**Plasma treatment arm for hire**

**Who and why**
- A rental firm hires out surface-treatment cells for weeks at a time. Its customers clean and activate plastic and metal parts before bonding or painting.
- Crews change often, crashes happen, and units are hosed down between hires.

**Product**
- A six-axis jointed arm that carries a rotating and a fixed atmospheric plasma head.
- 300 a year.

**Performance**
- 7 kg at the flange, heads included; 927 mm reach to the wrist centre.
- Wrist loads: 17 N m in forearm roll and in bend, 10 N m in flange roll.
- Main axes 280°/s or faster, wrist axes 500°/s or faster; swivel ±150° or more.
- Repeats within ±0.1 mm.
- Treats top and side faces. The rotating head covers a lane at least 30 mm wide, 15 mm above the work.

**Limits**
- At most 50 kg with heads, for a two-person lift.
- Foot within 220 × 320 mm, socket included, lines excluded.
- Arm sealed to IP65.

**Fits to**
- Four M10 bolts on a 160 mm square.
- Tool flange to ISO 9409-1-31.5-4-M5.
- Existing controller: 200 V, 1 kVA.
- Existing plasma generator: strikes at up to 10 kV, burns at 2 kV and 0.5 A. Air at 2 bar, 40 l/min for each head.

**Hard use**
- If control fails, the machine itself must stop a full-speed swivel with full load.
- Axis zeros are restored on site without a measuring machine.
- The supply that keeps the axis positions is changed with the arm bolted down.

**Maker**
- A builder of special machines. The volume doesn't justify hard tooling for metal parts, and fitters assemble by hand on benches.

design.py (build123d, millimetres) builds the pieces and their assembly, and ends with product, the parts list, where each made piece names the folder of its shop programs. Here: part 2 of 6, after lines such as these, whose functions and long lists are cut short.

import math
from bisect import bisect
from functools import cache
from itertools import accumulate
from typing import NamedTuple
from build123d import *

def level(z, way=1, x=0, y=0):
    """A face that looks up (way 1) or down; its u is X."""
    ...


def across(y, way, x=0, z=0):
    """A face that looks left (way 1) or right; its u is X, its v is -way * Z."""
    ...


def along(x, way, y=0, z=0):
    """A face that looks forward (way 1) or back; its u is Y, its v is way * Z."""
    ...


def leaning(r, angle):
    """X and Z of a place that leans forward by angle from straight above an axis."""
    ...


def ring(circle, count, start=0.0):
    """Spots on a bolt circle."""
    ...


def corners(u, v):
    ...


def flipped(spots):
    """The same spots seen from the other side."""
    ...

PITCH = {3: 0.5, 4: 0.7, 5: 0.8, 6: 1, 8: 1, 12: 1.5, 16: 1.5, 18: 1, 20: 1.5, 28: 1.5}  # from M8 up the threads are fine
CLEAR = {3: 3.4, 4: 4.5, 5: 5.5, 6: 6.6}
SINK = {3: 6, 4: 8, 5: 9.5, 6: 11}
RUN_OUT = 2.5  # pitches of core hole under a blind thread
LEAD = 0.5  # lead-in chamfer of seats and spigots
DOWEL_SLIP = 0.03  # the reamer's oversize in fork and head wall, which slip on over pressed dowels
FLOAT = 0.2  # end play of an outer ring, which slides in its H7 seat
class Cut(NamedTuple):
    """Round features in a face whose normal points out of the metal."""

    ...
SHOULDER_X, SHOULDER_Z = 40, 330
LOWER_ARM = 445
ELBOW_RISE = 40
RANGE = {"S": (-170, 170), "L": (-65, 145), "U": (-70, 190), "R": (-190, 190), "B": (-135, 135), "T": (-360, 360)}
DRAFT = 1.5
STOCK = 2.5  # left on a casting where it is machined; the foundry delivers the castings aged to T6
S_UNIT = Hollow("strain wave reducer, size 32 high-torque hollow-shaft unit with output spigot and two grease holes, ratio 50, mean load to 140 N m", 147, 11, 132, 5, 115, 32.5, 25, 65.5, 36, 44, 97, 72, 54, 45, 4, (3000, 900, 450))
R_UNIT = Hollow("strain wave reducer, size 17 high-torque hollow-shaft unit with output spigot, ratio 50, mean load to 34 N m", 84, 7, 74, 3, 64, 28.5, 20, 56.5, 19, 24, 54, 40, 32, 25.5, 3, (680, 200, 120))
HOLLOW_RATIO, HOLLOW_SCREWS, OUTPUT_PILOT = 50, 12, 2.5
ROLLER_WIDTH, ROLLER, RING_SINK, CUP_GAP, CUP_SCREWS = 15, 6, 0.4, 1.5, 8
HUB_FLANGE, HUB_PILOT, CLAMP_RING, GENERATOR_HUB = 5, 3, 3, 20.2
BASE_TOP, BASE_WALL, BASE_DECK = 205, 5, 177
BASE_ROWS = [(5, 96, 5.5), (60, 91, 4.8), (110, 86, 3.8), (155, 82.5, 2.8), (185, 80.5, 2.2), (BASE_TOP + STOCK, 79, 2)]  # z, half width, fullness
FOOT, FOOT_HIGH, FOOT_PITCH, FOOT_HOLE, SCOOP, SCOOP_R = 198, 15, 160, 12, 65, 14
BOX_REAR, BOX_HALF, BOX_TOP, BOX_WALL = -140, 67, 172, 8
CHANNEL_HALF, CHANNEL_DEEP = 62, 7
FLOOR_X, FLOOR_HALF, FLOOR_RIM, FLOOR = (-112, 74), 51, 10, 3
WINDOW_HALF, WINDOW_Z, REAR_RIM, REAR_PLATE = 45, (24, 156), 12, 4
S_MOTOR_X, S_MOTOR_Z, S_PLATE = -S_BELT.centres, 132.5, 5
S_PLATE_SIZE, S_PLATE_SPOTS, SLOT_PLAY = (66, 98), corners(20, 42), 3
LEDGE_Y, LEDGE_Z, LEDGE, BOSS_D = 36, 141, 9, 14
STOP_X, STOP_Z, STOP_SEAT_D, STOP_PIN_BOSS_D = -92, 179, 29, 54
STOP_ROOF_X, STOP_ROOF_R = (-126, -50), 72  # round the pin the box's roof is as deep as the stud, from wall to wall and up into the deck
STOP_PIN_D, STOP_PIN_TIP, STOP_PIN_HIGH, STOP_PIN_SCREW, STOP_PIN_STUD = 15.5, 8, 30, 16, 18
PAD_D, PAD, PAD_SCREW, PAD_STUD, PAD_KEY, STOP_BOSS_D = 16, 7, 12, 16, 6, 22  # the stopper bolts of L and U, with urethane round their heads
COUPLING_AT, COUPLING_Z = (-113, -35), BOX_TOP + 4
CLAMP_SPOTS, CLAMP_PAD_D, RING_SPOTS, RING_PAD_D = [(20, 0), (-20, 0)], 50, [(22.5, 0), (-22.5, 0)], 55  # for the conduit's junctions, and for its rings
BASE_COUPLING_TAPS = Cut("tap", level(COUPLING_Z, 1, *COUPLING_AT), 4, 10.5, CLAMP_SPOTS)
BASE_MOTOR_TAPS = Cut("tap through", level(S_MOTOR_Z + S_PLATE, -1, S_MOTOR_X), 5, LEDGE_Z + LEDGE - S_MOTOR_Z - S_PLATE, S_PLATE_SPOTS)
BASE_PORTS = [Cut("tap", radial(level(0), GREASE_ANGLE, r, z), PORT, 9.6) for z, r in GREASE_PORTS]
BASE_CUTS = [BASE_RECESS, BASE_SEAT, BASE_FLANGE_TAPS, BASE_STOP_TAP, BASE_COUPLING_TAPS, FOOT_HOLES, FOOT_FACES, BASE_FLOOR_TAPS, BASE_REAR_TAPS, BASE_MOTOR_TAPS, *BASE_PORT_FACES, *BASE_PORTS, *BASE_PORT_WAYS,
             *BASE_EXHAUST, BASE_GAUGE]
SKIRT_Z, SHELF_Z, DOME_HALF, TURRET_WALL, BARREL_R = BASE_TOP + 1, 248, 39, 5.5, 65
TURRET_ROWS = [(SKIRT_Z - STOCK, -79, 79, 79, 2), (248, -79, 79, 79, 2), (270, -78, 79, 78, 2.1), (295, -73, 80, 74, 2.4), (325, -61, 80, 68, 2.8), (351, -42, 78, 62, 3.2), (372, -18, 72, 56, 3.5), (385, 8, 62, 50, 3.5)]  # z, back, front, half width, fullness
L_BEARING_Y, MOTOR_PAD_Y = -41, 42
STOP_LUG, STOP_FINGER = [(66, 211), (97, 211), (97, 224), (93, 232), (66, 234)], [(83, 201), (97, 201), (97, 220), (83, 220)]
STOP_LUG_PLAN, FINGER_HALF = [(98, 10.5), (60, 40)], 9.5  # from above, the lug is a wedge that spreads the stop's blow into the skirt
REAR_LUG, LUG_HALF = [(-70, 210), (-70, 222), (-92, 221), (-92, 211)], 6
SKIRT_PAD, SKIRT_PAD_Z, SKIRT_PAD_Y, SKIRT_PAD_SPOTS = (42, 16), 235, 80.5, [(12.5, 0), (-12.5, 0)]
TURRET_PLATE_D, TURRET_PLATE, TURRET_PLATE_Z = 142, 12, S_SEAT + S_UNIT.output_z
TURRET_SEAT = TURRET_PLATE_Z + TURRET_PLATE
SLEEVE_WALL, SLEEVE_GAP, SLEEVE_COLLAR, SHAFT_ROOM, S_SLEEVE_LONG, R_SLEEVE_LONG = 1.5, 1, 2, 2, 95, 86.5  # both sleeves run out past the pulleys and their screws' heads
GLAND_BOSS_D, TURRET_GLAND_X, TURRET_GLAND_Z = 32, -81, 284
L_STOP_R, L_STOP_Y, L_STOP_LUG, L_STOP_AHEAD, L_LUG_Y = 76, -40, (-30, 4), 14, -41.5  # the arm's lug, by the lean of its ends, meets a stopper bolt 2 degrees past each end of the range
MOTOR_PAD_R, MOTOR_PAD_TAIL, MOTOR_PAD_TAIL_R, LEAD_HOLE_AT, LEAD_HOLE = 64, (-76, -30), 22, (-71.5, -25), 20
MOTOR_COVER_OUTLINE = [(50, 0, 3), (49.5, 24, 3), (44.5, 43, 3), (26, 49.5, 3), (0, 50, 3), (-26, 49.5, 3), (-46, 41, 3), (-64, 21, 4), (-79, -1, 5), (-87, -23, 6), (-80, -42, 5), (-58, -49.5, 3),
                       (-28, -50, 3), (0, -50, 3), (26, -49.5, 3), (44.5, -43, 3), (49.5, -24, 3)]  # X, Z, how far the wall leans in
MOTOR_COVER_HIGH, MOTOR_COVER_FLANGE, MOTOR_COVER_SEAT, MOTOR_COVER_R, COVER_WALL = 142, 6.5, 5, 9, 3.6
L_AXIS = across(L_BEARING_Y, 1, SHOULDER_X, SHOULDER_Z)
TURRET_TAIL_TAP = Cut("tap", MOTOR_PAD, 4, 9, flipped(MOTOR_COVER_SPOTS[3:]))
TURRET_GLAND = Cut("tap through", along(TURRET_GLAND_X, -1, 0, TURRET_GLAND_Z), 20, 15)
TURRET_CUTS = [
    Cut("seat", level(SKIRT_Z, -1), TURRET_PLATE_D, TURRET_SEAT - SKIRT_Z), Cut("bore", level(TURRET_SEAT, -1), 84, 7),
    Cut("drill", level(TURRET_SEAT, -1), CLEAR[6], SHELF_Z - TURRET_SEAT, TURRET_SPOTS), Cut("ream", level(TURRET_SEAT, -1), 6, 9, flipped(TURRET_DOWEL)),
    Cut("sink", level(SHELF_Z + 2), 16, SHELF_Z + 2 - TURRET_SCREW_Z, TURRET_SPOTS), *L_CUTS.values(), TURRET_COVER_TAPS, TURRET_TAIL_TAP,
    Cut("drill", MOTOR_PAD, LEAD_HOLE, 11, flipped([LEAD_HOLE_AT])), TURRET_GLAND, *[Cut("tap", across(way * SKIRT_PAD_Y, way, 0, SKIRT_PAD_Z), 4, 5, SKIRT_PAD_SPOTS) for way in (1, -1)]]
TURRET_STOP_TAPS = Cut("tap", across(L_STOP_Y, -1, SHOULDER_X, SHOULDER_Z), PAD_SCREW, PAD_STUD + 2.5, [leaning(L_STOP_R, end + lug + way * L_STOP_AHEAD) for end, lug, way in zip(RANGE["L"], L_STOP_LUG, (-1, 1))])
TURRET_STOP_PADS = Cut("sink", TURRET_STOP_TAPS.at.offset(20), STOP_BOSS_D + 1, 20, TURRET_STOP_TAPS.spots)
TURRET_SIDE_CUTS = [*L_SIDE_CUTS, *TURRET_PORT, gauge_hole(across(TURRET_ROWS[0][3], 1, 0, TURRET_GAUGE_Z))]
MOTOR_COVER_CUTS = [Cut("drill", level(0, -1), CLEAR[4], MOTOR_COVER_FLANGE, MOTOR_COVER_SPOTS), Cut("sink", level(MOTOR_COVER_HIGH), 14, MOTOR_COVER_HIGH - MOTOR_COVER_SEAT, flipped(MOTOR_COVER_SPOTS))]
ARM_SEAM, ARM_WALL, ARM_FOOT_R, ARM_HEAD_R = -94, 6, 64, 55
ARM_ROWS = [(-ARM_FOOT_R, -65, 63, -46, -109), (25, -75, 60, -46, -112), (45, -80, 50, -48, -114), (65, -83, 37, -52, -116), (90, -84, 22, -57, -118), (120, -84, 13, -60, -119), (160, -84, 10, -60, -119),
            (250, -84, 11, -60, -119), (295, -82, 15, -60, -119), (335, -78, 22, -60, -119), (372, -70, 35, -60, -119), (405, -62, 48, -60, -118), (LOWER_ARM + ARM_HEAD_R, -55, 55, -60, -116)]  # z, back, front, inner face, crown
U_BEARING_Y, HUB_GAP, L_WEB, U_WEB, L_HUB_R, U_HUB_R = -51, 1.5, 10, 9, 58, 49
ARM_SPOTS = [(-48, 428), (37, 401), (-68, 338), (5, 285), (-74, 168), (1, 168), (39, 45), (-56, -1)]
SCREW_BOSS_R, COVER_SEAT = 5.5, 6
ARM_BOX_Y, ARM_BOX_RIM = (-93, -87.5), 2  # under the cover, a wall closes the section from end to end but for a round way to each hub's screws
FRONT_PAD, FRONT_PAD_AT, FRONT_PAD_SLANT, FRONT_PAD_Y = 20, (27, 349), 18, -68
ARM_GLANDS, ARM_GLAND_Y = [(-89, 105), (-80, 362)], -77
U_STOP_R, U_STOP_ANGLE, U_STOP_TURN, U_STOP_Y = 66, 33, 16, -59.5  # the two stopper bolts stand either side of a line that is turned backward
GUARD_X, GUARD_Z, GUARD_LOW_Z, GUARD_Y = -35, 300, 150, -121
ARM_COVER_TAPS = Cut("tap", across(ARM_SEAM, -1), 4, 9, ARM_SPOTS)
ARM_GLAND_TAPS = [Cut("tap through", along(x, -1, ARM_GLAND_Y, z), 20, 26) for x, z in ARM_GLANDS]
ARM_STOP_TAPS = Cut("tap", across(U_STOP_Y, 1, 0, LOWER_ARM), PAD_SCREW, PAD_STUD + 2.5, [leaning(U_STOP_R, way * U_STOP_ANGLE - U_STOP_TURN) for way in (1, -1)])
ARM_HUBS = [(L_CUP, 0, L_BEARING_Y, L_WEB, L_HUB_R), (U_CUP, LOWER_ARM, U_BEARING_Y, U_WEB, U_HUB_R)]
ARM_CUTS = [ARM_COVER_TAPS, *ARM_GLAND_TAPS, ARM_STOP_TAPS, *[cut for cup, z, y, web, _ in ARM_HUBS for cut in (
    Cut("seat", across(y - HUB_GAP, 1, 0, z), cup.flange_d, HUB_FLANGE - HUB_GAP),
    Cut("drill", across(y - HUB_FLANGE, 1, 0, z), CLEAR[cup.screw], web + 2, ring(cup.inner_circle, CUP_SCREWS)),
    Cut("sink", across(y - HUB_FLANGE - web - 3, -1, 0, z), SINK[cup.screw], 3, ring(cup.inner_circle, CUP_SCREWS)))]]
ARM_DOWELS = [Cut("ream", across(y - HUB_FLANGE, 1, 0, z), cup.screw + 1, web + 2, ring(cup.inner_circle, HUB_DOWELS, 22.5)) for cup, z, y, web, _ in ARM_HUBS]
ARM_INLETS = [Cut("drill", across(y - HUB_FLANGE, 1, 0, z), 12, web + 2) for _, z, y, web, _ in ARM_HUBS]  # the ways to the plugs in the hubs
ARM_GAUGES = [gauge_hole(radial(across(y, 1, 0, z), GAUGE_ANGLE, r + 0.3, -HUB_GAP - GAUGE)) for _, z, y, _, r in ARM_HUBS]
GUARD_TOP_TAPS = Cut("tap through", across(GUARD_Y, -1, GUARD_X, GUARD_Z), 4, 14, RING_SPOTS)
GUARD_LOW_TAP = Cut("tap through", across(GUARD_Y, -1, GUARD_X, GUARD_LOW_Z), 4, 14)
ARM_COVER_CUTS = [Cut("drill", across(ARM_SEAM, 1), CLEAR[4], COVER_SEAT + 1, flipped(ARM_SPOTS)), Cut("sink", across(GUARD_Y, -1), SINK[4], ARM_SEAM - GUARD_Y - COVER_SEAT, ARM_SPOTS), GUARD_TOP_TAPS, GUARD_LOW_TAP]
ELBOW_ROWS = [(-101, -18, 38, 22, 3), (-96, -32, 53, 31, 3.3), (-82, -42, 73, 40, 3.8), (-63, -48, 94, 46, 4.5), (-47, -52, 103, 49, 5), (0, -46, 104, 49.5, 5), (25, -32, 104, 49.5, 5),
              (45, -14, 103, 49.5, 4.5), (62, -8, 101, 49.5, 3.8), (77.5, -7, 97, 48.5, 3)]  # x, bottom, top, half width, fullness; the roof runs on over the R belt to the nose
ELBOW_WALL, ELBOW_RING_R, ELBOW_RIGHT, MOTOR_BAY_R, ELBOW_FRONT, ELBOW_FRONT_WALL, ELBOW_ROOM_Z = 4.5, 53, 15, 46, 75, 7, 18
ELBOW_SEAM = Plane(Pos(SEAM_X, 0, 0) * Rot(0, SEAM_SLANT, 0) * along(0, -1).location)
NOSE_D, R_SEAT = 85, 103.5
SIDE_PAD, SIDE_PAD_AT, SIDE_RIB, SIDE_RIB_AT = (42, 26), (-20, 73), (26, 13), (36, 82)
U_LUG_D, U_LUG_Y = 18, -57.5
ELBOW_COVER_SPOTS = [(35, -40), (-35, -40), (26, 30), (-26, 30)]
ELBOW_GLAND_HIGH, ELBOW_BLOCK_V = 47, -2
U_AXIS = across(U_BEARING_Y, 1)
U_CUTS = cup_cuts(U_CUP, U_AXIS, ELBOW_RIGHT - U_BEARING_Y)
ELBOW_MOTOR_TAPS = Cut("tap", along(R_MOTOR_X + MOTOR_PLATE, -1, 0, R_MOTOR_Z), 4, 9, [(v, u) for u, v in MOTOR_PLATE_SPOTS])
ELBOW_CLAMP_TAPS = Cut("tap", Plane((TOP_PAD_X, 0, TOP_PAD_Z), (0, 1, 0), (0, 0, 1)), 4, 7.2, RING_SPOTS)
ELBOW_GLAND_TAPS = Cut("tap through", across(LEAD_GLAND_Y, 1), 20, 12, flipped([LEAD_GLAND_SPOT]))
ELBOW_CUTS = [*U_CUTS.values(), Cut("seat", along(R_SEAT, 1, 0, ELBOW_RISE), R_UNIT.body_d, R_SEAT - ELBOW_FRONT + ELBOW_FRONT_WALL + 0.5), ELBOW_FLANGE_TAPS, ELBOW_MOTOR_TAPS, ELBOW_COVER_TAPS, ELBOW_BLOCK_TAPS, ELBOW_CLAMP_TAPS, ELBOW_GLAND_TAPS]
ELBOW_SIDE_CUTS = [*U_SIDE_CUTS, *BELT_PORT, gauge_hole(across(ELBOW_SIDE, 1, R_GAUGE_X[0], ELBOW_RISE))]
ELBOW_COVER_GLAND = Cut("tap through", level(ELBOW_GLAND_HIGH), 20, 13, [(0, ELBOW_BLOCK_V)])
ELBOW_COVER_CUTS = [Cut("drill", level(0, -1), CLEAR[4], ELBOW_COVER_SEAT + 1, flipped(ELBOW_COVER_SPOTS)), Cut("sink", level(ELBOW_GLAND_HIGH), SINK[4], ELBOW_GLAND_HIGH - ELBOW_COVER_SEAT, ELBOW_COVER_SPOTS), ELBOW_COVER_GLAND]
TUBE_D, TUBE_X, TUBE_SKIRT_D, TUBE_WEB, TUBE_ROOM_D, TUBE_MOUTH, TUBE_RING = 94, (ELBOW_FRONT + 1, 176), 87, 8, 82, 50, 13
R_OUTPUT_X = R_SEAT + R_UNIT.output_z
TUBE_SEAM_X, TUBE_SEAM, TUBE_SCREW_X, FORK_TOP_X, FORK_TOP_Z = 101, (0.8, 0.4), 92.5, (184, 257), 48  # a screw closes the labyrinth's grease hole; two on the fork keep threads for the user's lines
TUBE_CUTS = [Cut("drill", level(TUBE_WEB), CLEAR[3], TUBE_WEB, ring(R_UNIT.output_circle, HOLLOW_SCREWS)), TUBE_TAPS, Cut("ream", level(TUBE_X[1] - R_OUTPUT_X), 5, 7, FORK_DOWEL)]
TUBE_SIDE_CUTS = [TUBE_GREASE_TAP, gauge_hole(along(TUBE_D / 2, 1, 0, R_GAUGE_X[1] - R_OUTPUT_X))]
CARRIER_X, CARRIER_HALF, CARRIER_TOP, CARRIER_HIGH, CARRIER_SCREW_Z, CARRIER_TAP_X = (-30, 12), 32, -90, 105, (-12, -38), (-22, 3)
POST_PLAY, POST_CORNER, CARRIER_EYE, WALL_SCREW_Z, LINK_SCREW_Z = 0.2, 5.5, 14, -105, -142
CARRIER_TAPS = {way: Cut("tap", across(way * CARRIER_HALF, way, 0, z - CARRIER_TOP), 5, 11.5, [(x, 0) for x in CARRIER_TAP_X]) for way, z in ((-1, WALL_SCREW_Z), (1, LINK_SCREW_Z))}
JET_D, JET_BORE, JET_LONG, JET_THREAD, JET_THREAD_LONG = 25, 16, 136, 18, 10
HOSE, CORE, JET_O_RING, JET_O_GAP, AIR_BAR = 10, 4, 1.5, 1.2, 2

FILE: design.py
NOZZLE_LONG, NOZZLE_D, NOZZLE_COLLAR, NOZZLE_THROAT, NOZZLE_BORE = 42, 13.6, 3, 8, 4
NOZZLE_FLATS, HOOK_HOLE = 21, 3  # for the spanners
LINER_D, LINER_BORE, LINER_LONG = 15.8, 12, 103
STAY_D, STAY_BORE, STAY_LONG = 11.8, 10, 48  # two alumina tubes inside the liner hold the swirl insert between them
STAY_WIRE, STAY_COILS, STAY_SPRING_FREE, STAY_SPRING = 1.2, 3, 15, 9  # a spring in the cap presses stays and insert together with 30 N, hot or cold, and so keeps the pin upright
SWIRL, SWIRL_R, SWIRL_HOLE, SWIRL_SLANT = 8, 3.7, 2, 20
PIN_D, PIN_STEM, PIN_PLUG_D, PIN_PLUG, CONTACT_LONG, CONTACT_GRIP, CONTACT_SLIT = 5, 4, 3, 10, 22, 0.08, 0.3
SWIRL_Z = JET_THREAD_LONG + STAY_LONG
HEAD_TUBE_D, HEAD_TUBE_LIP, HEAD_TUBE_COLLAR_D, HEAD_TUBE_COLLAR, HEAD_CLAMP_HIGH = 20, 2, 28, 2, 26  # the tube of the rotating head ends 1 above the turning nozzle
HEAD_TUBE_STEP = JET_LONG - HEAD_TUBE_COLLAR - HEAD_CLAMP_HIGH
WHEEL_RELIEF_D, WHEEL_RELIEF = 19.4, 1.5  # the grinding wheel runs out in it
FIXED_JET_Z, SPIN_JET_Z = -296, -282
JET_CLAMP_HIGH, JET_CLAMP_R, JET_CLAMP_FOOT, JET_CLAMP_EAR, JET_CLAMP_SLIT = 44, 15.5, 18, 25, 1.5
FIXED_CLAMP_Z, SPIN_CLAMP_Z = -184, SPIN_JET_Z + HEAD_TUBE_STEP + HEAD_CLAMP_HIGH / 2
LINK, LINK_WIDE, LINK_Z, HEAD_WALL, HEAD_WALL_HALF = 6, 47, (-208, -134), 8, 30.2
FIXED_Y, SPIN_Y = CARRIER_HALF + LINK + JET_CLAMP_FOOT, -CARRIER_HALF - HEAD_WALL - JET_CLAMP_FOOT
JET_CLAMP_TAPS = Cut("tap", across(-JET_CLAMP_FOOT, -1), 4, 7.3, [(-12, 14), (-12, -14), (11.5, 0)])
JET_CLAMP_PINCH = Cut("tap through", across(-JET_CLAMP_SLIT / 2, 1, 5 - JET_CLAMP_EAR), 4, JET_CLAMP_FOOT - JET_CLAMP_SLIT / 2, [(0, 8), (0, -8)])
JET_CLAMP_LUG = 7
HEAD_DOWEL, HEAD_DOWEL_LONG = 3, 10  # they centre the clamp on the wall, and the wall on the spindle's plate
HEAD_CLAMP_TAPS, HEAD_CLAMP_PINCH = JET_CLAMP_TAPS._replace(spots=[(-12, 8), (11.5, -8)]), JET_CLAMP_PINCH._replace(spots=[(0, 0)])
HEAD_CLAMP_DOWELS = Cut("ream", HEAD_CLAMP_TAPS.at, HEAD_DOWEL, HEAD_DOWEL_LONG / 2, flipped(HEAD_CLAMP_TAPS.spots))
JET_EARTH_TAP, HEAD_EARTH_TAP = Cut("tap", along(-JET_CLAMP_EAR, -1, -10), 4, 5.5), Cut("tap", along(JET_CLAMP_R, 1, -13), 4, 5.5)


def clamp_cuts(high, pinch):
    """A slit clamp's bore, and the way of its pinch screws through the free jaw."""
    return [Cut("seat", level(high / 2), JET_D, high), Cut("drill", across(JET_CLAMP_LUG, 1, 5 - JET_CLAMP_EAR), CLEAR[4], JET_CLAMP_LUG - JET_CLAMP_SLIT / 2, pinch.spots)]


JET_CLAMP_CUTS = [*clamp_cuts(JET_CLAMP_HIGH, JET_CLAMP_PINCH), JET_CLAMP_TAPS, JET_CLAMP_PINCH, JET_EARTH_TAP]
HEAD_CLAMP_CUTS = [*clamp_cuts(HEAD_CLAMP_HIGH, HEAD_CLAMP_PINCH), HEAD_CLAMP_TAPS, HEAD_CLAMP_PINCH, HEAD_EARTH_TAP, HEAD_CLAMP_DOWELS]
# Rotating head; its z is the height above the head plate, its y runs from the barrel's axis
HEAD_Z, HEAD_PLATE, HEAD_HALF, HEAD_Y, HEAD_HIGH, HEAD_COVER, HEAD_ROOF = -194, 16, 35, (-73, 26), 111, 3.5, 6
HEAD_DRAFT, HEAD_POST = 1.1, 8.5  # the cover's draft
HEAD_CORNER, HEAD_WINDOW, HEAD_WINDOW_AT, HEAD_WINDOW_X = 2.5, (22, 24), (-37, 84), 32
MOUTH_RIB, MOUTH_PLAY, MOUTH_CORNER, RAW_GAP = 9, 0.2, 3, 1.5  # a rib inside the cover's mouth is milled to the wall; the raw inside stands back from it
WALL_HIGH = HEAD_HIGH - HEAD_ROOF - RAW_GAP
GLAND_PLATE = HEAD_HIGH - WALL_HIGH
SPIN_BEARING, SPIN_BEARING_Z = (30, 42, 7), (-47, -21)
COLLAR_FLANGE_D, COLLAR_FLANGE, COLLAR_NECK_D, COLLAR_D, COLLAR_RING, COLLAR_LIP, COLLAR_CIRCLE = 56, 9, 46, 49, 14, 3, 49
BARREL_D, BARREL_BORE, BARREL_Z, BARREL_THREAD = 34, 24, (-91, 18), 28
SPIN_SEAL = (HEAD_TUBE_D, 26, 4)  # in the barrel's cool end it shuts the gas off from the motor's room; its PTFE lip runs dry, at 3 m/s, on the tube's ground and hard-chromed land
CIRCLIP, CIRCLIP_GROOVE_D, CIRCLIP_D = 1.5, 28.6, 36  # DIN 471 for a 30 mm shaft
OUTLET_LONG, OUTLET_TAPER, OUTLET_D, OUTLET_FLOOR, OUTLET_SLANT = 53, (23, 31), 22, 13, 25  # the turning nozzle is the arc's counter-electrode
SPIN_BELT, SPIN_BELT_Z, SPIN_GROOVE, SPIN_MOTOR_Y, SPIN_PULLEY_D, SPIN_PULLEY_Z = 3, 13, 0.9, -48, 20, (4, 16)
SPIN_MOTOR_D, SPIN_MOTOR_LONG, SPIN_SHAFT, SPIN_PILOT, SPIN_POST, SPIN_PLATE, SPIN_PLATE_SIZE, SPIN_RPM = 28, 45, 4, 12, 20, 3, (54, 22), 4200
SPIN_FLAT, GLAND_PLATE_R, GLAND_PLATE_PLAY = 0.5, 14, 0.2  # the line enters by a plate on the wall, so that the cover slides off past it
BRUSH_X, BRUSH_Z, BRUSH, BRUSH_HOLDER, MAGNET_Z, MAGNET_D, MAGNET = 24, 3.5, 4, (11, 9, 8), 8, 4, 1
SENSOR_SIZE, SENSOR_AT, SENSOR_SPOTS, SENSOR_PLUGS = (12, 54), (-23.5, -13), [(0, 23), (0, -23)], {"J1": (0, -2), "J2": (0, -12.5)}
SPIN_MOTOR_TAPS = Cut("tap", level(0), 3, 4, [(9.5, 0), (-9.5, 0)])
HEAD_POST_TAPS = Cut("tap", level(0, 1, 0, SPIN_MOTOR_Y), 3, 7.5, [(22, 0), (-22, 0)])
HEAD_BRUSH_TAPS = Cut("tap", level(0, 1, BRUSH_X), 3, 7, [(0, 8), (0, -8)])
HEAD_SENSOR_TAPS = Cut("tap", level(0, 1, *SENSOR_AT), 3, 7, SENSOR_SPOTS)
COLLAR_TAPS = Cut("tap", level(0), 3, 6.5, ring(COLLAR_CIRCLE, 4, 45))
WALL_FOOT_TAPS = Cut("tap", level(0, -1, 0, HEAD_Y[1] - HEAD_WALL / 2), 3, 9, [(25, 0), (-25, 0)])
WALL_TOP_TAPS = Cut("tap", level(WALL_HIGH, 1, 0, HEAD_Y[1] - HEAD_WALL / 2), 3, 7.5, [(21, 0), (-21, 0)])
WALL_GLAND_TAPS = WALL_TOP_TAPS._replace(spots=[(8, 0), (-8, 0)])
WALL_DOWELS = Cut("reamed pilot", WALL_FOOT_TAPS.at, HEAD_DOWEL + DOWEL_SLIP, HEAD_DOWEL_LONG / 2 + 0.5, [(12, 0), (-12, 0)])
HEAD_PLATE_DOWELS = Cut("ream", level(0, 1, 0, HEAD_Y[1] - HEAD_WALL / 2), HEAD_DOWEL, HEAD_DOWEL_LONG / 2, WALL_DOWELS.spots)
HEAD_COVER_SPOTS = [(27.5, -65.5), (-27.5, -65.5)]
HEAD_PLATE_CUTS = [
    Cut("seat", level(-HEAD_PLATE, -1), SPIN_BEARING[1], HEAD_PLATE + SPIN_BEARING_Z[1] + SPIN_BEARING[2] + FLOAT), Cut("bore", level(SPIN_BEARING_Z[1] + SPIN_BEARING[2], -1), SPIN_BEARING[1] - 3, -SPIN_BEARING_Z[1] - SPIN_BEARING[2]),
    Cut("drill", level(0), CLEAR[3], HEAD_PLATE, COLLAR_TAPS.spots + HEAD_COVER_SPOTS), Cut("sink", level(0), SINK[3], 5.5, COLLAR_TAPS.spots), Cut("sink", level(-HEAD_PLATE, -1), 6.5, 8, flipped(HEAD_COVER_SPOTS)),
    Cut("drill", WALL_FOOT_TAPS.at.offset(HEAD_PLATE), CLEAR[3], HEAD_PLATE, WALL_FOOT_TAPS.spots), Cut("sink", WALL_FOOT_TAPS.at.offset(HEAD_PLATE), SINK[3], 8, WALL_FOOT_TAPS.spots), HEAD_POST_TAPS, HEAD_BRUSH_TAPS, HEAD_SENSOR_TAPS,
    HEAD_PLATE_DOWELS]
WALL_SINKS = Cut("sink", across(HEAD_Y[1], 1, 0, SPIN_CLAMP_Z - HEAD_Z), SINK[4], 4.2, HEAD_CLAMP_TAPS.spots)
WALL_CUTS = [WALL_SINKS._replace(kind="drill", d=CLEAR[4], depth=HEAD_WALL), WALL_SINKS, Cut("drill", across(HEAD_Y[1], 1, 0, WALL_SCREW_Z - HEAD_Z), CLEAR[5], HEAD_WALL, CARRIER_TAPS[-1].spots),
             Cut("ream", WALL_SINKS.at, HEAD_DOWEL + DOWEL_SLIP, HEAD_WALL + 0.5, HEAD_CLAMP_DOWELS.spots), WALL_FOOT_TAPS, WALL_TOP_TAPS, WALL_GLAND_TAPS, WALL_DOWELS]
LINK_CUTS = [Cut("drill", across(0, -1, 0, FIXED_CLAMP_Z - LINK_SCREW_Z), CLEAR[4], LINK, JET_CLAMP_TAPS.spots), Cut("sink", across(0, -1, 0, FIXED_CLAMP_Z - LINK_SCREW_Z), SINK[4], 4, JET_CLAMP_TAPS.spots),
             Cut("drill", across(0, -1), CLEAR[5], LINK, CARRIER_TAPS[1].spots)]
HEAD_CONDUIT_TAP = Cut("tap through", level(HEAD_HIGH), 20, GLAND_PLATE)
HEAD_LEAD_TAP = Cut("tap through", level(HEAD_HIGH, 1, 16, -27), 16, HEAD_ROOF)
ROOF_SINK = 3


def roof_holes(taps):
    return [Cut("drill", taps.at.offset(GLAND_PLATE), CLEAR[3], GLAND_PLATE, taps.spots), Cut("sink", taps.at.offset(GLAND_PLATE), 6.5, ROOF_SINK, taps.spots)]


HEAD_COVER_TAPS = Cut("tap", level(0, -1), 3, 9, flipped(HEAD_COVER_SPOTS))
HEAD_COVER_CUTS, GLAND_PLATE_CUTS = [HEAD_LEAD_TAP, *roof_holes(WALL_TOP_TAPS), HEAD_COVER_TAPS], [HEAD_CONDUIT_TAP, *roof_holes(WALL_GLAND_TAPS)]

# ---- Cables and their glands: thread, spanner size, height, bore
HARNESS, L_LEAD, POWER_LEAD, SMALL_LEAD, SIGNAL_LEAD, EARTH_LEAD = 12, 10, 7, 5, 4, 3
CONDUIT, JET_LINE, TOOL_LEAD = 28.5, 18, 12  # corrugated conduits; the thick one has a bore of 23, for two hoses and two earth leads
HARNESS_GLAND, LEAD_GLAND, HEAD_GLAND = (20, 25, 27, HARNESS + 0.6), (20, 25, 27, POWER_LEAD + SIGNAL_LEAD + 1), (16, 22, 34, SMALL_LEAD + 0.5)
CONDUIT_GLAND, JET_GLAND = (20, 22, 50, 14), (16, 22, 20, HOSE + 0.5)
GLAND_THREAD = 7


# ---------------------------------------------------------------- Shapes that many pieces share


def section(x, y0, y1, z0, z1, n, mid, slope, side):
    """The outline across X at x: y0 to y1 wide at height mid, z0 to z1 high. n: 2 an ellipse, 3 full, 6 nearly square; (above, below) if they differ. Both halves lean in from mid by slope, the draft."""
    y, half, edges = (y0 + y1) / 2, (y1 - y0) / 2, []
    for high, power in zip((z1 - mid, z0 - mid), n if isinstance(n, tuple) else (n, n)):
        if abs(high) < 1e-6:
            edges.append(Edge.make_line((x, y1, mid), (x, y0, mid)))
            continue
        lean = min(slope * abs(high), 0.6 * half)
        turns = [k * math.pi / 400 for k in range(401)]
        rise = [abs(math.sin(t)) ** (2 / power) if 0 < k < 400 else 0 for k, t in enumerate(turns)]
        fine = [Vector(x, y + (half - lean * r) * math.copysign(abs(math.cos(t)) ** (2 / power), math.cos(t)), mid + high * r) for t, r in zip(turns, rise)]
        run = [0, *accumulate((b - a).length for a, b in zip(fine, fine[1:]))]
        spots = [(bisect(run, s := run[-1] * k / 12) - 1, s) for k in range(1, 12)]
        points = [fine[0], *(fine[i] + (fine[i + 1] - fine[i]) * ((s - run[i]) / (run[i + 1] - run[i])) for i, s in spots), fine[-1]]
        ways = [Vector(0, -lean, way * high).normalized() * (run[-1] / 12) for way in (1, -1)]
        edges.append(Edge.make_spline(points, ways, parameters=list(range(13)), scale=False))
    return Wire([edges[side < 0], Edge.make_line((x, y0, mid), (x, y1, mid))] if side else edges)


def rounded(s, depth, how):
    """Rows that close the end s over depth: a "dome", a barrel about "y" or "z" (which narrows at its tip, for draft), or "flat" with an edge of that radius."""
    x, y0, y1, z0, z1, n, mid = s
    y, out = (y0 + y1) / 2, []
    for f in (0.12, 0.2, 0.3, 0.4, 0.5, 0.6, 0.7, 0.8, 0.87, 0.93, 0.97, 0.99, 1):
        fy, fz = {"dome": (f, f), "y": (1, f), "z": (f, 1 - (1 - f) ** 4 * 1.3), "flat": (1, 1)}[how]
        edge = abs(depth) * (1 - f) * (how == "flat")
        out.append((x + depth * (1 - math.sqrt(1 - f * f)), y + (y0 - y) * fy + edge, y + (y1 - y) * fy - edge, mid + (z0 - mid) * fz + edge, mid + (z1 - mid) * fz - edge, n, mid))
    return out


def even(rows):
    """Rows at even steps, on curves that pass through the given ones and never overshoot them: a loft through uneven sections bulges."""
    flat = [(*r[:5], *(r[5] if isinstance(r[5], tuple) else (r[5], r[5])), r[6]) for r in rows]
    steps = [math.hypot(b[0] - a[0], max(abs(v - u) for u, v in zip(a[1:5], b[1:5]))) for a, b in zip(flat, flat[1:])]
    rates = [[(v - u) / h for u, v in zip(a, b)] for a, b, h in zip(flat, flat[1:], steps)]
    slopes = [rates[0], *([2 * p * q / (p + q) if p * q > 0 else 0 for p, q in zip(a, b)] for a, b in zip(rates, rates[1:])), rates[-1]]
    out, count = [], min(max(round(sum(steps) / 15), 20), 40)
    for i in range(count):
        s, k = i * sum(steps) / (count - 1), 0
        while k < len(steps) - 1 and s > steps[k]:
            s, k = s - steps[k], k + 1
        t, h = s / steps[k], steps[k]
        r = [(1 + 2 * t) * (1 - t) ** 2 * a + t * (1 - t) ** 2 * h * p + t * t * (3 - 2 * t) * b + t * t * (t - 1) * h * q for a, b, p, q in zip(flat[k], flat[k + 1], slopes[k], slopes[k + 1])]
        out.append((*r[:5], (r[5], r[6]), r[7]))
    return out


def laid(rows, wall, start, end, past):
    rows = [(*r[:5], r[5] if len(r) > 5 else 2.5, r[6] if len(r) > 6 else (r[3] + r[4]) / 2) for r in rows]
    if wall:
        slope = lambda k, i: (rows[min(k + 1, len(rows) - 1)][i] - rows[max(k - 1, 0)][i]) / (rows[min(k + 1, len(rows) - 1)][0] - rows[max(k - 1, 0)][0])
        rows = [(r[0], *(r[i] + wall * math.hypot(1, slope(k, i)) * (1 if i % 2 else -1) for i in range(1, 5)), *r[5:]) for k, r in enumerate(rows)]
    for way, how in ((1, start), (-1, end)):
        first, rest = (rows[0], rows[1:]) if way > 0 else (rows[-1], rows[-2::-1])
        first = (first[0] + way * (wall if how else -past * bool(wall)), *first[1:])
        rows = ((rounded(first, way * max(how[0] - wall, 1), how[1]) if how else [first]) + rest)[::way]
    return even(rows)


def body(rows, wall=0.0, start=None, end=None, side=0, past=1.0, draft=1.5, at=Plane.XY):
    """A smooth solid along X through rows (x, y0, y1, z0, z1, n, mid); n and mid may be left off; mid = z0 (a flat bottom) is for solid bodies with square or dome ends only.
    start, end: (depth, "dome", "y", "z" or "flat") closes that end inside the first or last x, round or with an edge radius, and the next row lies further in than depth; None cuts it square and leaves it open.
    With wall: the room inside, which runs past an open end. side: 1 or -1 gives only what lies above or below mid; a room then reaches 1 past it, so that a half shell is the one less the other. at: where X, Y and Z lie."""
    rows = [(*r[:6], r[6] - side * bool(wall)) for r in laid(rows, wall, start, end, past)]
    near = [(rows[max(k - 1, 0)], rows[min(k + 1, len(rows) - 1)]) for k in range(len(rows))]
    steep = [min(math.hypot(1, max(abs(b[1] - a[1]), abs(b[2] - a[2])) / (b[0] - a[0])), 4) for a, b in near]
    return Solid.make_loft([at * section(*r, math.tan(math.radians(draft)) * s, side) for r, s in zip(rows, steep)])


UPRIGHT = Plane((0, 0, 0), x_dir=(0, 0, 1), z_dir=(0, 1, 0))  # rows that climb: z, back, front, right, left
LYING = Plane((0, 0, 0), x_dir=(1, 0, 0), z_dir=(0, -1, 0))  # rows that run forward: x, bottom, top, and the two sides


def pillow(outline, levels, at, inset=0.0):
    """A crowned solid over a smooth outline (u, v, flank). Each level is a height and the share of the flank by which the outline has drawn in there."""
    points = [Vector(u, v) for u, v, _ in outline]
    steps = [b - a for a, b in zip(points, points[1:] + points[:1])]
    inward = [Vector(0, 0, 1).cross(steps[k].normalized() + steps[k - 1].normalized()).normalized() for k in range(len(points))]
    run = [0, *accumulate(step.length for step in steps)]
    rims = [[p + way * (inset + share * row[2]) + Vector(0, 0, high) for p, way, row in zip(points, inward, outline)] for high, share in levels]
    return Solid.make_loft([Wire([at * Edge.make_spline(rim, periodic=True, parameters=run)]) for rim in rims])


def both_halves(half):
    """A closed outline from its upper half, which begins on the centre line."""
    return half + [(u, -v, *rest) for u, v, *rest in half[::-1] if v]


def broken(profile):
    """The corners of a profile; a third number cuts that corner by a chamfer."""
    out = []
    for before, corner, after in zip(profile[-1:] + profile[:-1], profile, profile[1:] + profile[:1]):
        here = Vector(*corner[:2])
        ends = [here + (Vector(*p[:2]) - here).normalized() * corner[2] for p in (before, after)] if len(corner) > 2 else [here]
        out += [(p.X, p.Y) for p in ends]
    return out


def half_section(profile):
    """The face (radius, z) that is revolved about Z."""
    return Face(Wire.make_polygon([(r, 0, z) for r, z in broken(profile)]))


def spun(profile, at=Plane.XY):
    """A body of revolution about a face's normal."""
    return at * Solid.revolve(half_section(profile), 360, Axis.Z)


def boss(at, r, z0, z1, spot=(0, 0), draft=DRAFT):
    """A cast boss of radius r at z1 that widens toward z0."""
    return spun([(0, z0), (r + abs(z1 - z0) * math.tan(math.radians(draft)), z0), (r, z1), (0, z1)], Plane(at.from_local_coords(spot), at.x_dir, at.z_dir))


def slab(x, y, z):
    """A box between two values on each axis."""
    return Solid.make_box(*(abs(b - a) for a, b in (x, y, z)), Plane((min(x), min(y), min(z))))


def hole_profile(cut):
    r, point = cut.d / 2, math.tan(math.radians(31))
    if cut.kind == "tap":
        core, end = (cut.d - PITCH[cut.d]) / 2, cut.depth + RUN_OUT * PITCH[cut.d]
        return [(0, 0), (r, 0), (r, -cut.depth), (core, -cut.depth), (core, -end), (0, -end - core * point)]
    if cut.kind == "ream":
        return [(0, 0), (r, 0), (r, -cut.depth), (r - 0.1, -cut.depth), (r - 0.1, -cut.depth - 1), (0, -cut.depth - 1 - r * point)]
    if cut.kind == "seat":
        return [(0, 0), (r + LEAD, 0), (r, -LEAD), (r, -cut.depth), (0, -cut.depth)]
    return [(0, 0), (r, 0), (r, -cut.depth), (0, -cut.depth - r * point * ("pilot" in cut.kind))]


def machine(*cuts):
    """Takes holes, threads and seats out of the part that is being built."""
    for cut in cuts:
        tool = spun(hole_profile(cut))
        add([tool.moved(cut.at.location * Pos(*spot)) for spot in cut.spots], mode=Mode.SUBTRACT)


def turned(profile, *cuts):
    """A turned piece with its holes."""
    with BuildPart() as piece:
        revolve(half_section(profile), Axis.Z)
        machine(*cuts)
    return piece.part


def tube_profile(bore, d, z0, z1, edge=0.3):
    return [(bore / 2, z0, edge), (d / 2, z0, edge), (d / 2, z1, edge), (bore / 2, z1, edge)]


# ---------------------------------------------------------------- Castings
# A skin is the outside as cast, with stock past the faces that are machined; a room is what the sand core leaves.


def scoops(inset):
    """The four upright hollows over the foot bolts."""
    with BuildPart() as hollows:
        with BuildSketch(level(0)):
            with Locations(*corners(SCOOP + FOOT / 4, SCOOP + FOOT / 4)):
                RectangleRounded(FOOT / 2 + 2 * inset, FOOT / 2 + 2 * inset, SCOOP_R + inset)
        extrude(amount=BASE_TOP + 2 * STOCK, taper=-1.2)
    return hollows.part


def connector_box(inset, z0, rear):
    with BuildPart() as box:
        with BuildSketch(level(z0, 1, (rear - 40) / 2)):
            RectangleRounded(-40 - rear, 2 * (BOX_HALF - inset), 10 - inset)
        extrude(amount=BOX_TOP - inset - z0, taper=1.2)
        fillet(box.edges().group_by(Axis.Z)[-1], 6 - inset / 2 - 2 * bool(inset))
    return box.part


BASE_LOFT = [(z, -half, half, -half, half, n, 0) for z, half, n in BASE_ROWS]


@cache
def base_skin():
    with BuildPart() as skin:
        add(body(BASE_LOFT, draft=0, at=UPRIGHT))
        add(scoops(0), mode=Mode.SUBTRACT)
        add(connector_box(0, -STOCK, BOX_REAR - 2 * STOCK - 0.5))
        with BuildSketch(level(-STOCK)):
            RectangleRounded(FOOT, FOOT, 14)
        extrude(amount=FOOT_HIGH + STOCK, taper=2)
        add(boss(level(0, 1, STOP_X), STOP_PIN_BOSS_D / 2, BOX_TOP - 3, STOP_Z + STOCK, draft=3))
        add(boss(level(0, 1, *COUPLING_AT), CLAMP_PAD_D / 2, BOX_TOP - 7, COUPLING_Z + STOCK, draft=3))
    return skin.part

@cache
def base_room():
    with BuildPart() as room:
        add(body(BASE_LOFT, BASE_WALL, draft=0, at=UPRIGHT))
        add(scoops(BASE_WALL), mode=Mode.SUBTRACT)
        add(connector_box(BASE_WALL, 0, BOX_REAR + BOX_WALL - 4), mode=Mode.ADD)
        add(slab((BOX_REAR + BOX_WALL, FOOT), (-FOOT, FOOT), (FOOT_HIGH, BASE_DECK)), mode=Mode.INTERSECT)
        for way in (1, -1):  # ledges for the S motor's plate
            add(slab((S_MOTOR_X - 29, S_MOTOR_X + 29), (way * LEDGE_Y, way * FOOT), (LEDGE_Z, LEDGE_Z + LEDGE)), mode=Mode.SUBTRACT)
        add([boss(level(0, -1, S_MOTOR_X), BOSS_D / 2 - 1.5, -LEDGE_Z - 1, STOCK - S_MOTOR_Z - S_PLATE, spot, 3) for spot in S_PLATE_SPOTS], mode=Mode.SUBTRACT)
        add([boss(tap.at, 7, 0, -15) for tap in BASE_PORTS], mode=Mode.SUBTRACT)
        add(slab(STOP_ROOF_X, (-FOOT, FOOT), (STOP_Z - STOP_PIN_STUD, BASE_TOP)) - boss(level(0), STOP_ROOF_R, 0, BASE_TOP, draft=0), mode=Mode.SUBTRACT)
        with BuildSketch(level(-STOCK, 1, sum(FLOOR_X) / 2)):
            RectangleRounded(FLOOR_X[1] - FLOOR_X[0], 2 * FLOOR_HALF, 8)
        extrude(amount=FOOT_HIGH + STOCK + 1)
        with BuildSketch(along(BOX_REAR + 1, 1, 0, sum(WINDOW_Z) / 2)):
            RectangleRounded(2 * WINDOW_HALF, WINDOW_Z[1] - WINDOW_Z[0], 10)
        extrude(amount=BOX_WALL)
        extrude(room.faces().sort_by(Axis.X)[0], amount=4 * STOCK)
        add(boss(level(0), S_UNIT.body_d / 2 - STOCK, BASE_DECK - 1, BASE_TOP + STOCK, draft=0))
    return room.part


BASE_PADS = [Cut("sink", level(BASE_TOP, 1, STOP_X), STOP_SEAT_D, BASE_TOP - STOP_Z), Cut("sink", BASE_COUPLING_TAPS.at.offset(3 * STOCK), CLAMP_PAD_D + 2, 3 * STOCK),
             Cut("sink", BASE_MOTOR_TAPS.at.offset(2 * STOCK), BOSS_D, 2 * STOCK, S_PLATE_SPOTS)]


def make_base():
    with BuildPart() as base:
        add(base_skin())
        add(base_room(), mode=Mode.SUBTRACT)
        add(slab((BOX_REAR, FOOT), (-FOOT, FOOT), (0, BASE_TOP)), mode=Mode.INTERSECT)
        add(slab((2 * BOX_REAR, FOOT), (-CHANNEL_HALF, CHANNEL_HALF), (0, CHANNEL_DEEP)), mode=Mode.SUBTRACT)
        machine(*BASE_PADS, *BASE_CUTS)
    return base.part


TURRET_LOFT = [(z, back, front, -half, half, n, 0) for z, back, front, half, n in TURRET_ROWS]
SHOULDER = across(0, 1, SHOULDER_X, SHOULDER_Z)


def motor_pad_outline():
    """The seat of the shoulder motor's cover: round about the axis, with a tail over the leads' hole."""
    tail = Vector(*flipped([MOTOR_PAD_TAIL])[0])
    turn = math.degrees(math.acos((MOTOR_PAD_R - MOTOR_PAD_TAIL_R) / tail.length))
    a, b = (tail.normalized().rotate(Axis.Z, way * turn) for way in (1, -1))
    return Face(Wire([Edge.make_three_point_arc(a * MOTOR_PAD_R, tail.normalized() * -MOTOR_PAD_R, b * MOTOR_PAD_R), Edge.make_line(b * MOTOR_PAD_R, tail + b * MOTOR_PAD_TAIL_R),
                      Edge.make_three_point_arc(tail + b * MOTOR_PAD_TAIL_R, tail + tail.normalized() * MOTOR_PAD_TAIL_R, tail + a * MOTOR_PAD_TAIL_R), Edge.make_line(tail + a * MOTOR_PAD_TAIL_R, a * MOTOR_PAD_R)]))


def cup_core(cup, z0, z1):
    """The cored way through a cup joint, from z0 to z1. Toward the motor it stays narrow, so that the risers feed through a thick wall."""
    bearing, neck = (d / 2 - STOCK for d in (cup.bearing_d, cup.seal_d - 5))
    return [(0, z0), (bearing, z0), (bearing, ROLLER_WIDTH - STOCK), (neck, ROLLER_WIDTH - STOCK), (neck, z1), (0, z1)]


def stop_lug():
    with BuildPart() as lug:
        with BuildSketch(across(0, -1)) as side:
            Polygon(*STOP_LUG, align=None)
            fillet(side.vertices(), 2)
        extrude(amount=STOP_LUG_PLAN[-1][1], both=True, taper=DRAFT)
        with BuildSketch(level(0)):
            Polygon(*both_halves(STOP_LUG_PLAN), align=None)
        extrude(amount=SHELF_Z, mode=Mode.INTERSECT)
    return lug.part


@cache
def turret_skin():
    with BuildPart() as skin:
        add(body(TURRET_LOFT, at=UPRIGHT))
        for way in (1, -1):  # the shelves, beside the dome
            with BuildSketch(Plane.YZ) as shelf:
                Polygon(*[(way * y, z) for y, z in [(DOME_HALF, SHELF_Z + 0.5), (DOME_HALF + 60, SHELF_Z - 1.5), (DOME_HALF + 60, 2 * SHELF_Z), (DOME_HALF, 2 * SHELF_Z)][::way]], align=None)
                fillet(shelf.vertices().group_by(Axis.Y)[1], 5)
            extrude(amount=FOOT, both=True, mode=Mode.SUBTRACT)
        add(spun([(0, L_BEARING_Y - STOCK), (BARREL_R - 1, L_BEARING_Y - STOCK), (BARREL_R + 0.5, 0), (BARREL_R - 0.5, DOME_HALF - 1), (0, DOME_HALF - 1)], SHOULDER))
        extrude(SHOULDER.offset(DOME_HALF - 2) * motor_pad_outline(), MOTOR_PAD_Y + STOCK - DOME_HALF + 2, dir=(0, 1, 0), taper=2)
        add(stop_lug())
        for outline, half in ((STOP_FINGER, FINGER_HALF), (REAR_LUG, LUG_HALF)):
            with BuildSketch(across(0, -1)) as lug:
                Polygon(*outline, align=None)
                fillet(lug.vertices(), 2)
            extrude(amount=half, both=True, taper=2)
        for way in (1, -1):
            with BuildSketch(across(way * (SKIRT_PAD_Y - 8), way, 0, SKIRT_PAD_Z)):
                SlotOverall(*SKIRT_PAD)
            extrude(amount=8, taper=3)
        add(boss(TURRET_GLAND.at, GLAND_BOSS_D / 2, -14, 0))
        add([boss(TURRET_STOP_TAPS.at, STOP_BOSS_D / 2 - 0.2, -24, STOCK, spot) for spot in TURRET_STOP_TAPS.spots])
    return skin.part


@cache
def turret_room():
    half = DOME_HALF - TURRET_WALL
    with BuildPart() as room:
        add(body(TURRET_LOFT, TURRET_WALL, at=UPRIGHT))
        add(slab((-FOOT, SHOULDER_X + 8), (-half, half), (TURRET_SEAT - STOCK - 1, SHOULDER_Z + 20)), mode=Mode.INTERSECT)
        add(boss(SHOULDER, BARREL_R - 3, -DOME_HALF, DOME_HALF, draft=0), mode=Mode.SUBTRACT)
        add(boss(TURRET_TAIL_TAP.at, SCREW_BOSS_R, 0, -15, TURRET_TAIL_TAP.spots[0]), mode=Mode.SUBTRACT)
        add(boss(TURRET_STOP_TAPS.at, STOP_BOSS_D / 2 + 0.5, 0, -29, TURRET_STOP_TAPS.spots[0]), mode=Mode.SUBTRACT)
        add(spun([(0, SKIRT_Z - 2 * STOCK), (TURRET_PLATE_D / 2 - STOCK, SKIRT_Z - 2 * STOCK), (TURRET_PLATE_D / 2 - STOCK, TURRET_SEAT - STOCK), (0, TURRET_SEAT - STOCK)]))
    return room.part


def make_turret():
    with BuildPart() as turret:
        add(turret_skin())
        add(turret_room(), mode=Mode.SUBTRACT)
        add(boss(level(SKIRT_Z, -1), 84, 0, 2 * STOCK, draft=0), mode=Mode.SUBTRACT)
        add(slab((-FOOT, FOOT), (MOTOR_PAD_Y, FOOT), (SHOULDER_Z - BARREL_R - 2, 2 * SHOULDER_Z)), mode=Mode.SUBTRACT)
        add(boss(L_AXIS, BARREL_R + 1, 0, -2 * STOCK, draft=0), mode=Mode.SUBTRACT)
        machine(*TURRET_CUTS, TURRET_STOP_PADS, TURRET_STOP_TAPS, *TURRET_SIDE_CUTS)
    return turret.part


def motor_cover_cup(wall):
    with BuildPart() as cup:
        add(pillow([(u, -v, lean) for u, v, lean in MOTOR_COVER_OUTLINE[::-1]], [(-STOCK if wall else 1, 0), (MOTOR_COVER_HIGH - wall, 1)], level(0), wall))
        fillet(cup.faces().sort_by(Axis.Z)[-1].edges(), MOTOR_COVER_R - wall)
    return cup.part


@cache
def motor_cover_skin():
    with BuildPart() as skin:
        extrude(level(-STOCK) * motor_pad_outline(), MOTOR_COVER_FLANGE + STOCK, dir=(0, 0, 1), taper=2)
        add(motor_cover_cup(0))
        fillet(skin.faces().filter_by(Plane.XY).sort_by(Axis.Z)[1].inner_wires()[0].edges(), 2.5)
    return skin.part


def make_shoulder_motor_cover():
    with BuildPart() as cover:
        add(motor_cover_skin())
        add(motor_cover_cup(COVER_WALL), mode=Mode.SUBTRACT)
        split(bisect_by=level(0))
        machine(*MOTOR_COVER_CUTS)
    return cover.part


ARM_ENDS = dict(start=(ARM_FOOT_R, "z"), end=(ARM_HEAD_R, "z"), at=UPRIGHT)
ARM_LOFT = [(z, back, front, ARM_SEAM - 30, inner, 4, ARM_SEAM - STOCK) for z, back, front, inner, _ in ARM_ROWS]
ARM_COVER_LOFT = [(z, back, front, crown, ARM_SEAM + 30, 3.5, ARM_SEAM + STOCK) for z, back, front, _, crown in ARM_ROWS]


@cache
def lower_arm_skin():
    with BuildPart() as skin:
        add(body(ARM_LOFT, side=1, **ARM_ENDS))
        for _, z, y, _, r in ARM_HUBS:
            add(boss(across(0, 1, 0, z), r, ARM_SEAM + 4, y - HUB_GAP + STOCK, draft=2))
        for x, z in ARM_GLANDS:
            with BuildSketch(across(ARM_SEAM - STOCK, 1, x - STOCK + GLAND_BOSS_D / 2, z)):
                RectangleRounded(GLAND_BOSS_D, GLAND_BOSS_D, 3)
            extrude(amount=ARM_GLAND_Y + 15 - ARM_SEAM + STOCK, taper=2)
        add([boss(ARM_STOP_TAPS.at, STOP_BOSS_D / 2, -22, STOCK, spot, 1) for spot in ARM_STOP_TAPS.spots])
        with BuildSketch(across(L_LUG_Y, -1)):  # the lug of the shoulder's stop
            SlotArc(Edge.make_three_point_arc(*[leaning(L_STOP_R, angle) for angle in (L_STOP_LUG[0], sum(L_STOP_LUG) / 2, L_STOP_LUG[1])]), PAD_D)
        extrude(amount=22, taper=-DRAFT)
        with BuildSketch(across(ARM_SEAM - STOCK, 1, *FRONT_PAD_AT)):
            RectangleRounded(FRONT_PAD, FRONT_PAD, 2, rotation=FRONT_PAD_SLANT)
        extrude(amount=FRONT_PAD_Y - ARM_SEAM + STOCK, taper=2)
    return skin.part


@cache
def lower_arm_room():
    with BuildPart() as room:
        add(body(ARM_LOFT, ARM_WALL, side=1, **ARM_ENDS))
        for _, z, y, web, r in ARM_HUBS:
            floor = y - HUB_FLANGE - web - 1.5
            add(boss(across(0, 1, 0, z), r - 9, ARM_SEAM, floor, draft=2))
            add(boss(across(0, -1, 0, z), r - 8, -y, -floor, draft=0), mode=Mode.SUBTRACT)
        add([boss(ARM_COVER_TAPS.at, SCREW_BOSS_R + 0.5, -60, 2 * STOCK, spot) for spot in ARM_SPOTS], mode=Mode.SUBTRACT)
        add([boss(ARM_STOP_TAPS.at, STOP_BOSS_D / 2 - 1.5, 0, ARM_BOX_Y[1] - U_STOP_Y - 1, spot) for spot in ARM_STOP_TAPS.spots], mode=Mode.SUBTRACT)
        ways = [boss(across(0, 1, 0, z), cup.flange_d / 2 + ARM_BOX_RIM, ARM_SEAM, 0, draft=0) for cup, z, *_ in ARM_HUBS]
        add(slab((-FOOT, FOOT), ARM_BOX_Y, (-FOOT, 2 * LOWER_ARM)) - ways, mode=Mode.SUBTRACT)
    return room.part


ARM_PADS = [*[Cut("sink", tap.at.offset(4 * STOCK), 30, 4 * STOCK) for tap in ARM_GLAND_TAPS], Cut("sink", ARM_STOP_TAPS.at.offset(2 * STOCK), STOP_BOSS_D + 1, 2 * STOCK, ARM_STOP_TAPS.spots)]


def make_lower_arm():
    with BuildPart() as arm:
        add(lower_arm_skin())
        add(lower_arm_room(), mode=Mode.SUBTRACT)
        split(bisect_by=across(ARM_SEAM, 1))
        add([boss(across(y - HUB_GAP, 1, 0, z), r + 2, 0, 2 * STOCK, draft=0) for _, z, y, _, r in ARM_HUBS], mode=Mode.SUBTRACT)
        machine(*ARM_PADS, *ARM_CUTS, *ARM_DOWELS, *ARM_INLETS, *ARM_GAUGES)
    return arm.part


@cache
def lower_arm_cover_skin():
    with BuildPart() as skin:
        add(body(ARM_COVER_LOFT, side=-1, **ARM_ENDS))
        add([boss(tap.at, SCREW_BOSS_R, -8, STOCK, spot, 4) for tap in (GUARD_TOP_TAPS, GUARD_LOW_TAP) for spot in tap.spots])
    return skin.part


@cache
def lower_arm_cover_room():
    with BuildPart() as room:
        add(body(ARM_COVER_LOFT, COVER_WALL + 0.4, side=-1, **ARM_ENDS))
        add([boss(across(ARM_SEAM, 1), SCREW_BOSS_R + 3, -40, 2 * STOCK, spot) for spot in flipped(ARM_SPOTS)], mode=Mode.SUBTRACT)
        add([boss(tap.at, SCREW_BOSS_R - 0.5, 0, -14, spot) for tap in (GUARD_TOP_TAPS, GUARD_LOW_TAP) for spot in tap.spots], mode=Mode.SUBTRACT)
    return room.part


@cache
def make_lower_arm_cover():
    with BuildPart() as cover:
        add(lower_arm_cover_skin())
        add(lower_arm_cover_room(), mode=Mode.SUBTRACT)
        add(slab((-FOOT, FOOT), (GUARD_Y, ARM_SEAM), (-FOOT, 2 * LOWER_ARM)), mode=Mode.INTERSECT)
        machine(*ARM_COVER_CUTS)
    return cover.part


ELBOW_LOFT = [(x, bottom, top, -half, half, n, 0) for x, bottom, top, half, n in ELBOW_ROWS]
U_LUG_AT = ring(2 * U_STOP_R, 1, 90 - U_STOP_TURN - sum(RANGE["U"]) / 2)[0]  # in the middle of the range it stands opposite the two stopper bolts


@cache
def elbow_body(wall):
    """Housing and cover are cut from this one form."""
    return body(ELBOW_LOFT, wall, at=LYING)


def motor_bay(r, y):
    """The hollow in the elbow's left side, open below, in which the U motor stands."""
    with BuildPart() as bay:
        with BuildSketch(across(y, 1, 0, -r)):
            SlotCenterToCenter(2 * r, 2 * r, rotation=90)
        extrude(amount=50, taper=-2)
    return bay.part


@cache
def elbow_skin():
    with BuildPart() as skin:
        add(elbow_body(0))
        split(bisect_by=ELBOW_SEAM.offset(STOCK), keep=Keep.BOTTOM)
        add(spun([(0, U_BEARING_Y - STOCK), (ELBOW_RING_R - 1.2, U_BEARING_Y - STOCK), (ELBOW_RING_R + 0.5, 0), (ELBOW_RING_R - 0.1, ELBOW_RIGHT + STOCK + 1), (0, ELBOW_RIGHT + STOCK + 1)], across(0, 1)))
        add(motor_bay(MOTOR_BAY_R, ELBOW_RIGHT + STOCK), mode=Mode.SUBTRACT)
        add(boss(along(0, 1, 0, ELBOW_RISE), NOSE_D / 2 + 2, ELBOW_FRONT - 3, R_SEAT + STOCK, draft=0))
        with BuildSketch(across(-36, -1)):  # a pad and a rib on the lower arm's side
            with Locations(SIDE_PAD_AT):
                RectangleRounded(*SIDE_PAD, 6)
            with Locations(SIDE_RIB_AT):
                SlotOverall(*SIDE_RIB, rotation=90)
        extrude(amount=-36 - U_BEARING_Y - 0.5, taper=6)
        add(boss(across(0, -1), U_LUG_D / 2, 44, -U_LUG_Y, U_LUG_AT, 3))
        add(boss(ELBOW_GLAND_TAPS.at, GLAND_BOSS_D / 2, -14, STOCK, ELBOW_GLAND_TAPS.spots[0], 3))
        add(boss(ELBOW_CLAMP_TAPS.at, RING_PAD_D / 2, -9, 0, draft=0))
    return skin.part


@cache
def elbow_room():
    with BuildPart() as room:
        add(elbow_body(ELBOW_WALL))
        split(bisect_by=ELBOW_SEAM.offset(3 * STOCK), keep=Keep.BOTTOM)
        add(slab((-FOOT, ELBOW_FRONT - ELBOW_FRONT_WALL), (-FOOT, FOOT), (ELBOW_ROOM_Z, FOOT)), mode=Mode.INTERSECT)
        add(boss(across(0, 1), ELBOW_RING_R - 0.5, -FOOT, FOOT, draft=0), mode=Mode.SUBTRACT)
        add([boss(ELBOW_MOTOR_TAPS.at, SCREW_BOSS_R - 0.5, -25, STOCK, spot) for spot in ELBOW_MOTOR_TAPS.spots], mode=Mode.SUBTRACT)
        for u, v in ELBOW_COVER_SPOTS[:2]:  # lugs for the cover's upper screws
            add(ELBOW_SEAM * slab((u - math.copysign(6, u), 2 * u), (v - 6, v + 30), (-30, 4 * STOCK)), mode=Mode.SUBTRACT)
    return room.part


ELBOW_PADS = [Cut("sink", ELBOW_MOTOR_TAPS.at.offset(2 * STOCK), 11, 2 * STOCK, ELBOW_MOTOR_TAPS.spots), Cut("sink", ELBOW_GLAND_TAPS.at.offset(2 * STOCK), GLAND_BOSS_D + 2, 2 * STOCK, ELBOW_GLAND_TAPS.spots),
              Cut("sink", U_CUTS["spline"].at.offset(STOCK), 2 * MOTOR_BAY_R - 2, STOCK)]


def make_elbow_housing():
    with BuildPart() as elbow:
        add(elbow_skin())
        add(elbow_room(), mode=Mode.SUBTRACT)
        split(bisect_by=ELBOW_SEAM, keep=Keep.BOTTOM)
        add(boss(U_AXIS, ELBOW_RING_R + 1, 0, -2 * STOCK, draft=0), mode=Mode.SUBTRACT)
        add(spun([(0, R_SEAT), (NOSE_D / 2, R_SEAT), (NOSE_D / 2, ELBOW_FRONT), (FOOT, ELBOW_FRONT), (FOOT, FOOT), (0, FOOT)], along(0, 1, 0, ELBOW_RISE)), mode=Mode.SUBTRACT)
        machine(*ELBOW_PADS, *ELBOW_CUTS, *ELBOW_SIDE_CUTS)
    return elbow.part


@cache
def elbow_cover_skin():
    with BuildPart() as skin:
        add(ELBOW_SEAM.to_local_coords(elbow_body(0)))
        split(bisect_by=level(-STOCK))
        add(boss(level(0), GLAND_BOSS_D / 2, ELBOW_GLAND_HIGH - 12, ELBOW_GLAND_HIGH + STOCK, ELBOW_COVER_GLAND.spots[0], 3))
    return skin.part


@cache
def elbow_cover_room():
    with BuildPart() as room:
        add(ELBOW_SEAM.to_local_coords(elbow_body(COVER_WALL + 0.2)))
        add(slab((-FOOT, FOOT), (-FOOT, FOOT), (-2 * STOCK, ELBOW_GLAND_HIGH - 12)), mode=Mode.INTERSECT)
        add([boss(level(0, -1), SCREW_BOSS_R + 2, -40, 3 * STOCK, spot, 0) for spot in flipped(ELBOW_COVER_SPOTS)], mode=Mode.SUBTRACT)
    return room.part


@cache
def make_elbow_cover():
    with BuildPart() as cover:
        add(elbow_cover_skin())
        add(slab((-FOOT, FOOT), (-FOOT, FOOT), (0, ELBOW_GLAND_HIGH)), mode=Mode.INTERSECT)
        add(elbow_cover_room(), mode=Mode.SUBTRACT)
        machine(*ELBOW_COVER_CUTS)
    return cover.part


def sleeve_d(unit):
    return unit.bore - 2 * SLEEVE_GAP


# The tube's z is the distance ahead of the R reducer's output face
TUBE_Z = tuple(x - R_OUTPUT_X for x in TUBE_X)
TUBE_PROFILE = [(TUBE_SKIRT_D / 2, TUBE_Z[0], LEAD), (TUBE_D / 2, TUBE_Z[0], LEAD), (TUBE_D / 2, TUBE_Z[1], LEAD), (TUBE_MOUTH / 2, TUBE_Z[1], LEAD), (TUBE_MOUTH / 2, TUBE_WEB), (sleeve_d(R_UNIT) / 2, TUBE_WEB, LEAD),
                (sleeve_d(R_UNIT) / 2, SHAFT_ROOM), (R_UNIT.shaft_d / 2 + 1.5, SHAFT_ROOM), (R_UNIT.shaft_d / 2 + 1.5, 0), (R_UNIT.output_d / 2, 0), (R_UNIT.output_d / 2, -OUTPUT_PILOT, LEAD), (TUBE_SKIRT_D / 2, -OUTPUT_PILOT)]
TUBE_ROOM = [(0, TUBE_WEB + STOCK), (TUBE_ROOM_D / 2, TUBE_WEB + STOCK, 3), (TUBE_ROOM_D / 2, TUBE_Z[1] - TUBE_RING, 3), (0, TUBE_Z[1] - TUBE_RING)]
TUBE_SEAM_Z = tuple(TUBE_SEAM_X - R_OUTPUT_X + way * TUBE_SEAM[0] / 2 for way in (-1, 1))


def make_forearm_tube():
    with BuildPart() as tube:
        revolve(half_section(TUBE_PROFILE), Axis.Z)
        revolve(half_section(TUBE_ROOM), Axis.Z, mode=Mode.SUBTRACT)
        add(Pos(0, 0, TUBE_SEAM_Z[0]) * make_flat_ring(TUBE_D - 2 * TUBE_SEAM[1], TUBE_D + 2, TUBE_SEAM[0]), mode=Mode.SUBTRACT)
        machine(*TUBE_CUTS, *TUBE_SIDE_CUTS)
    return tube.part
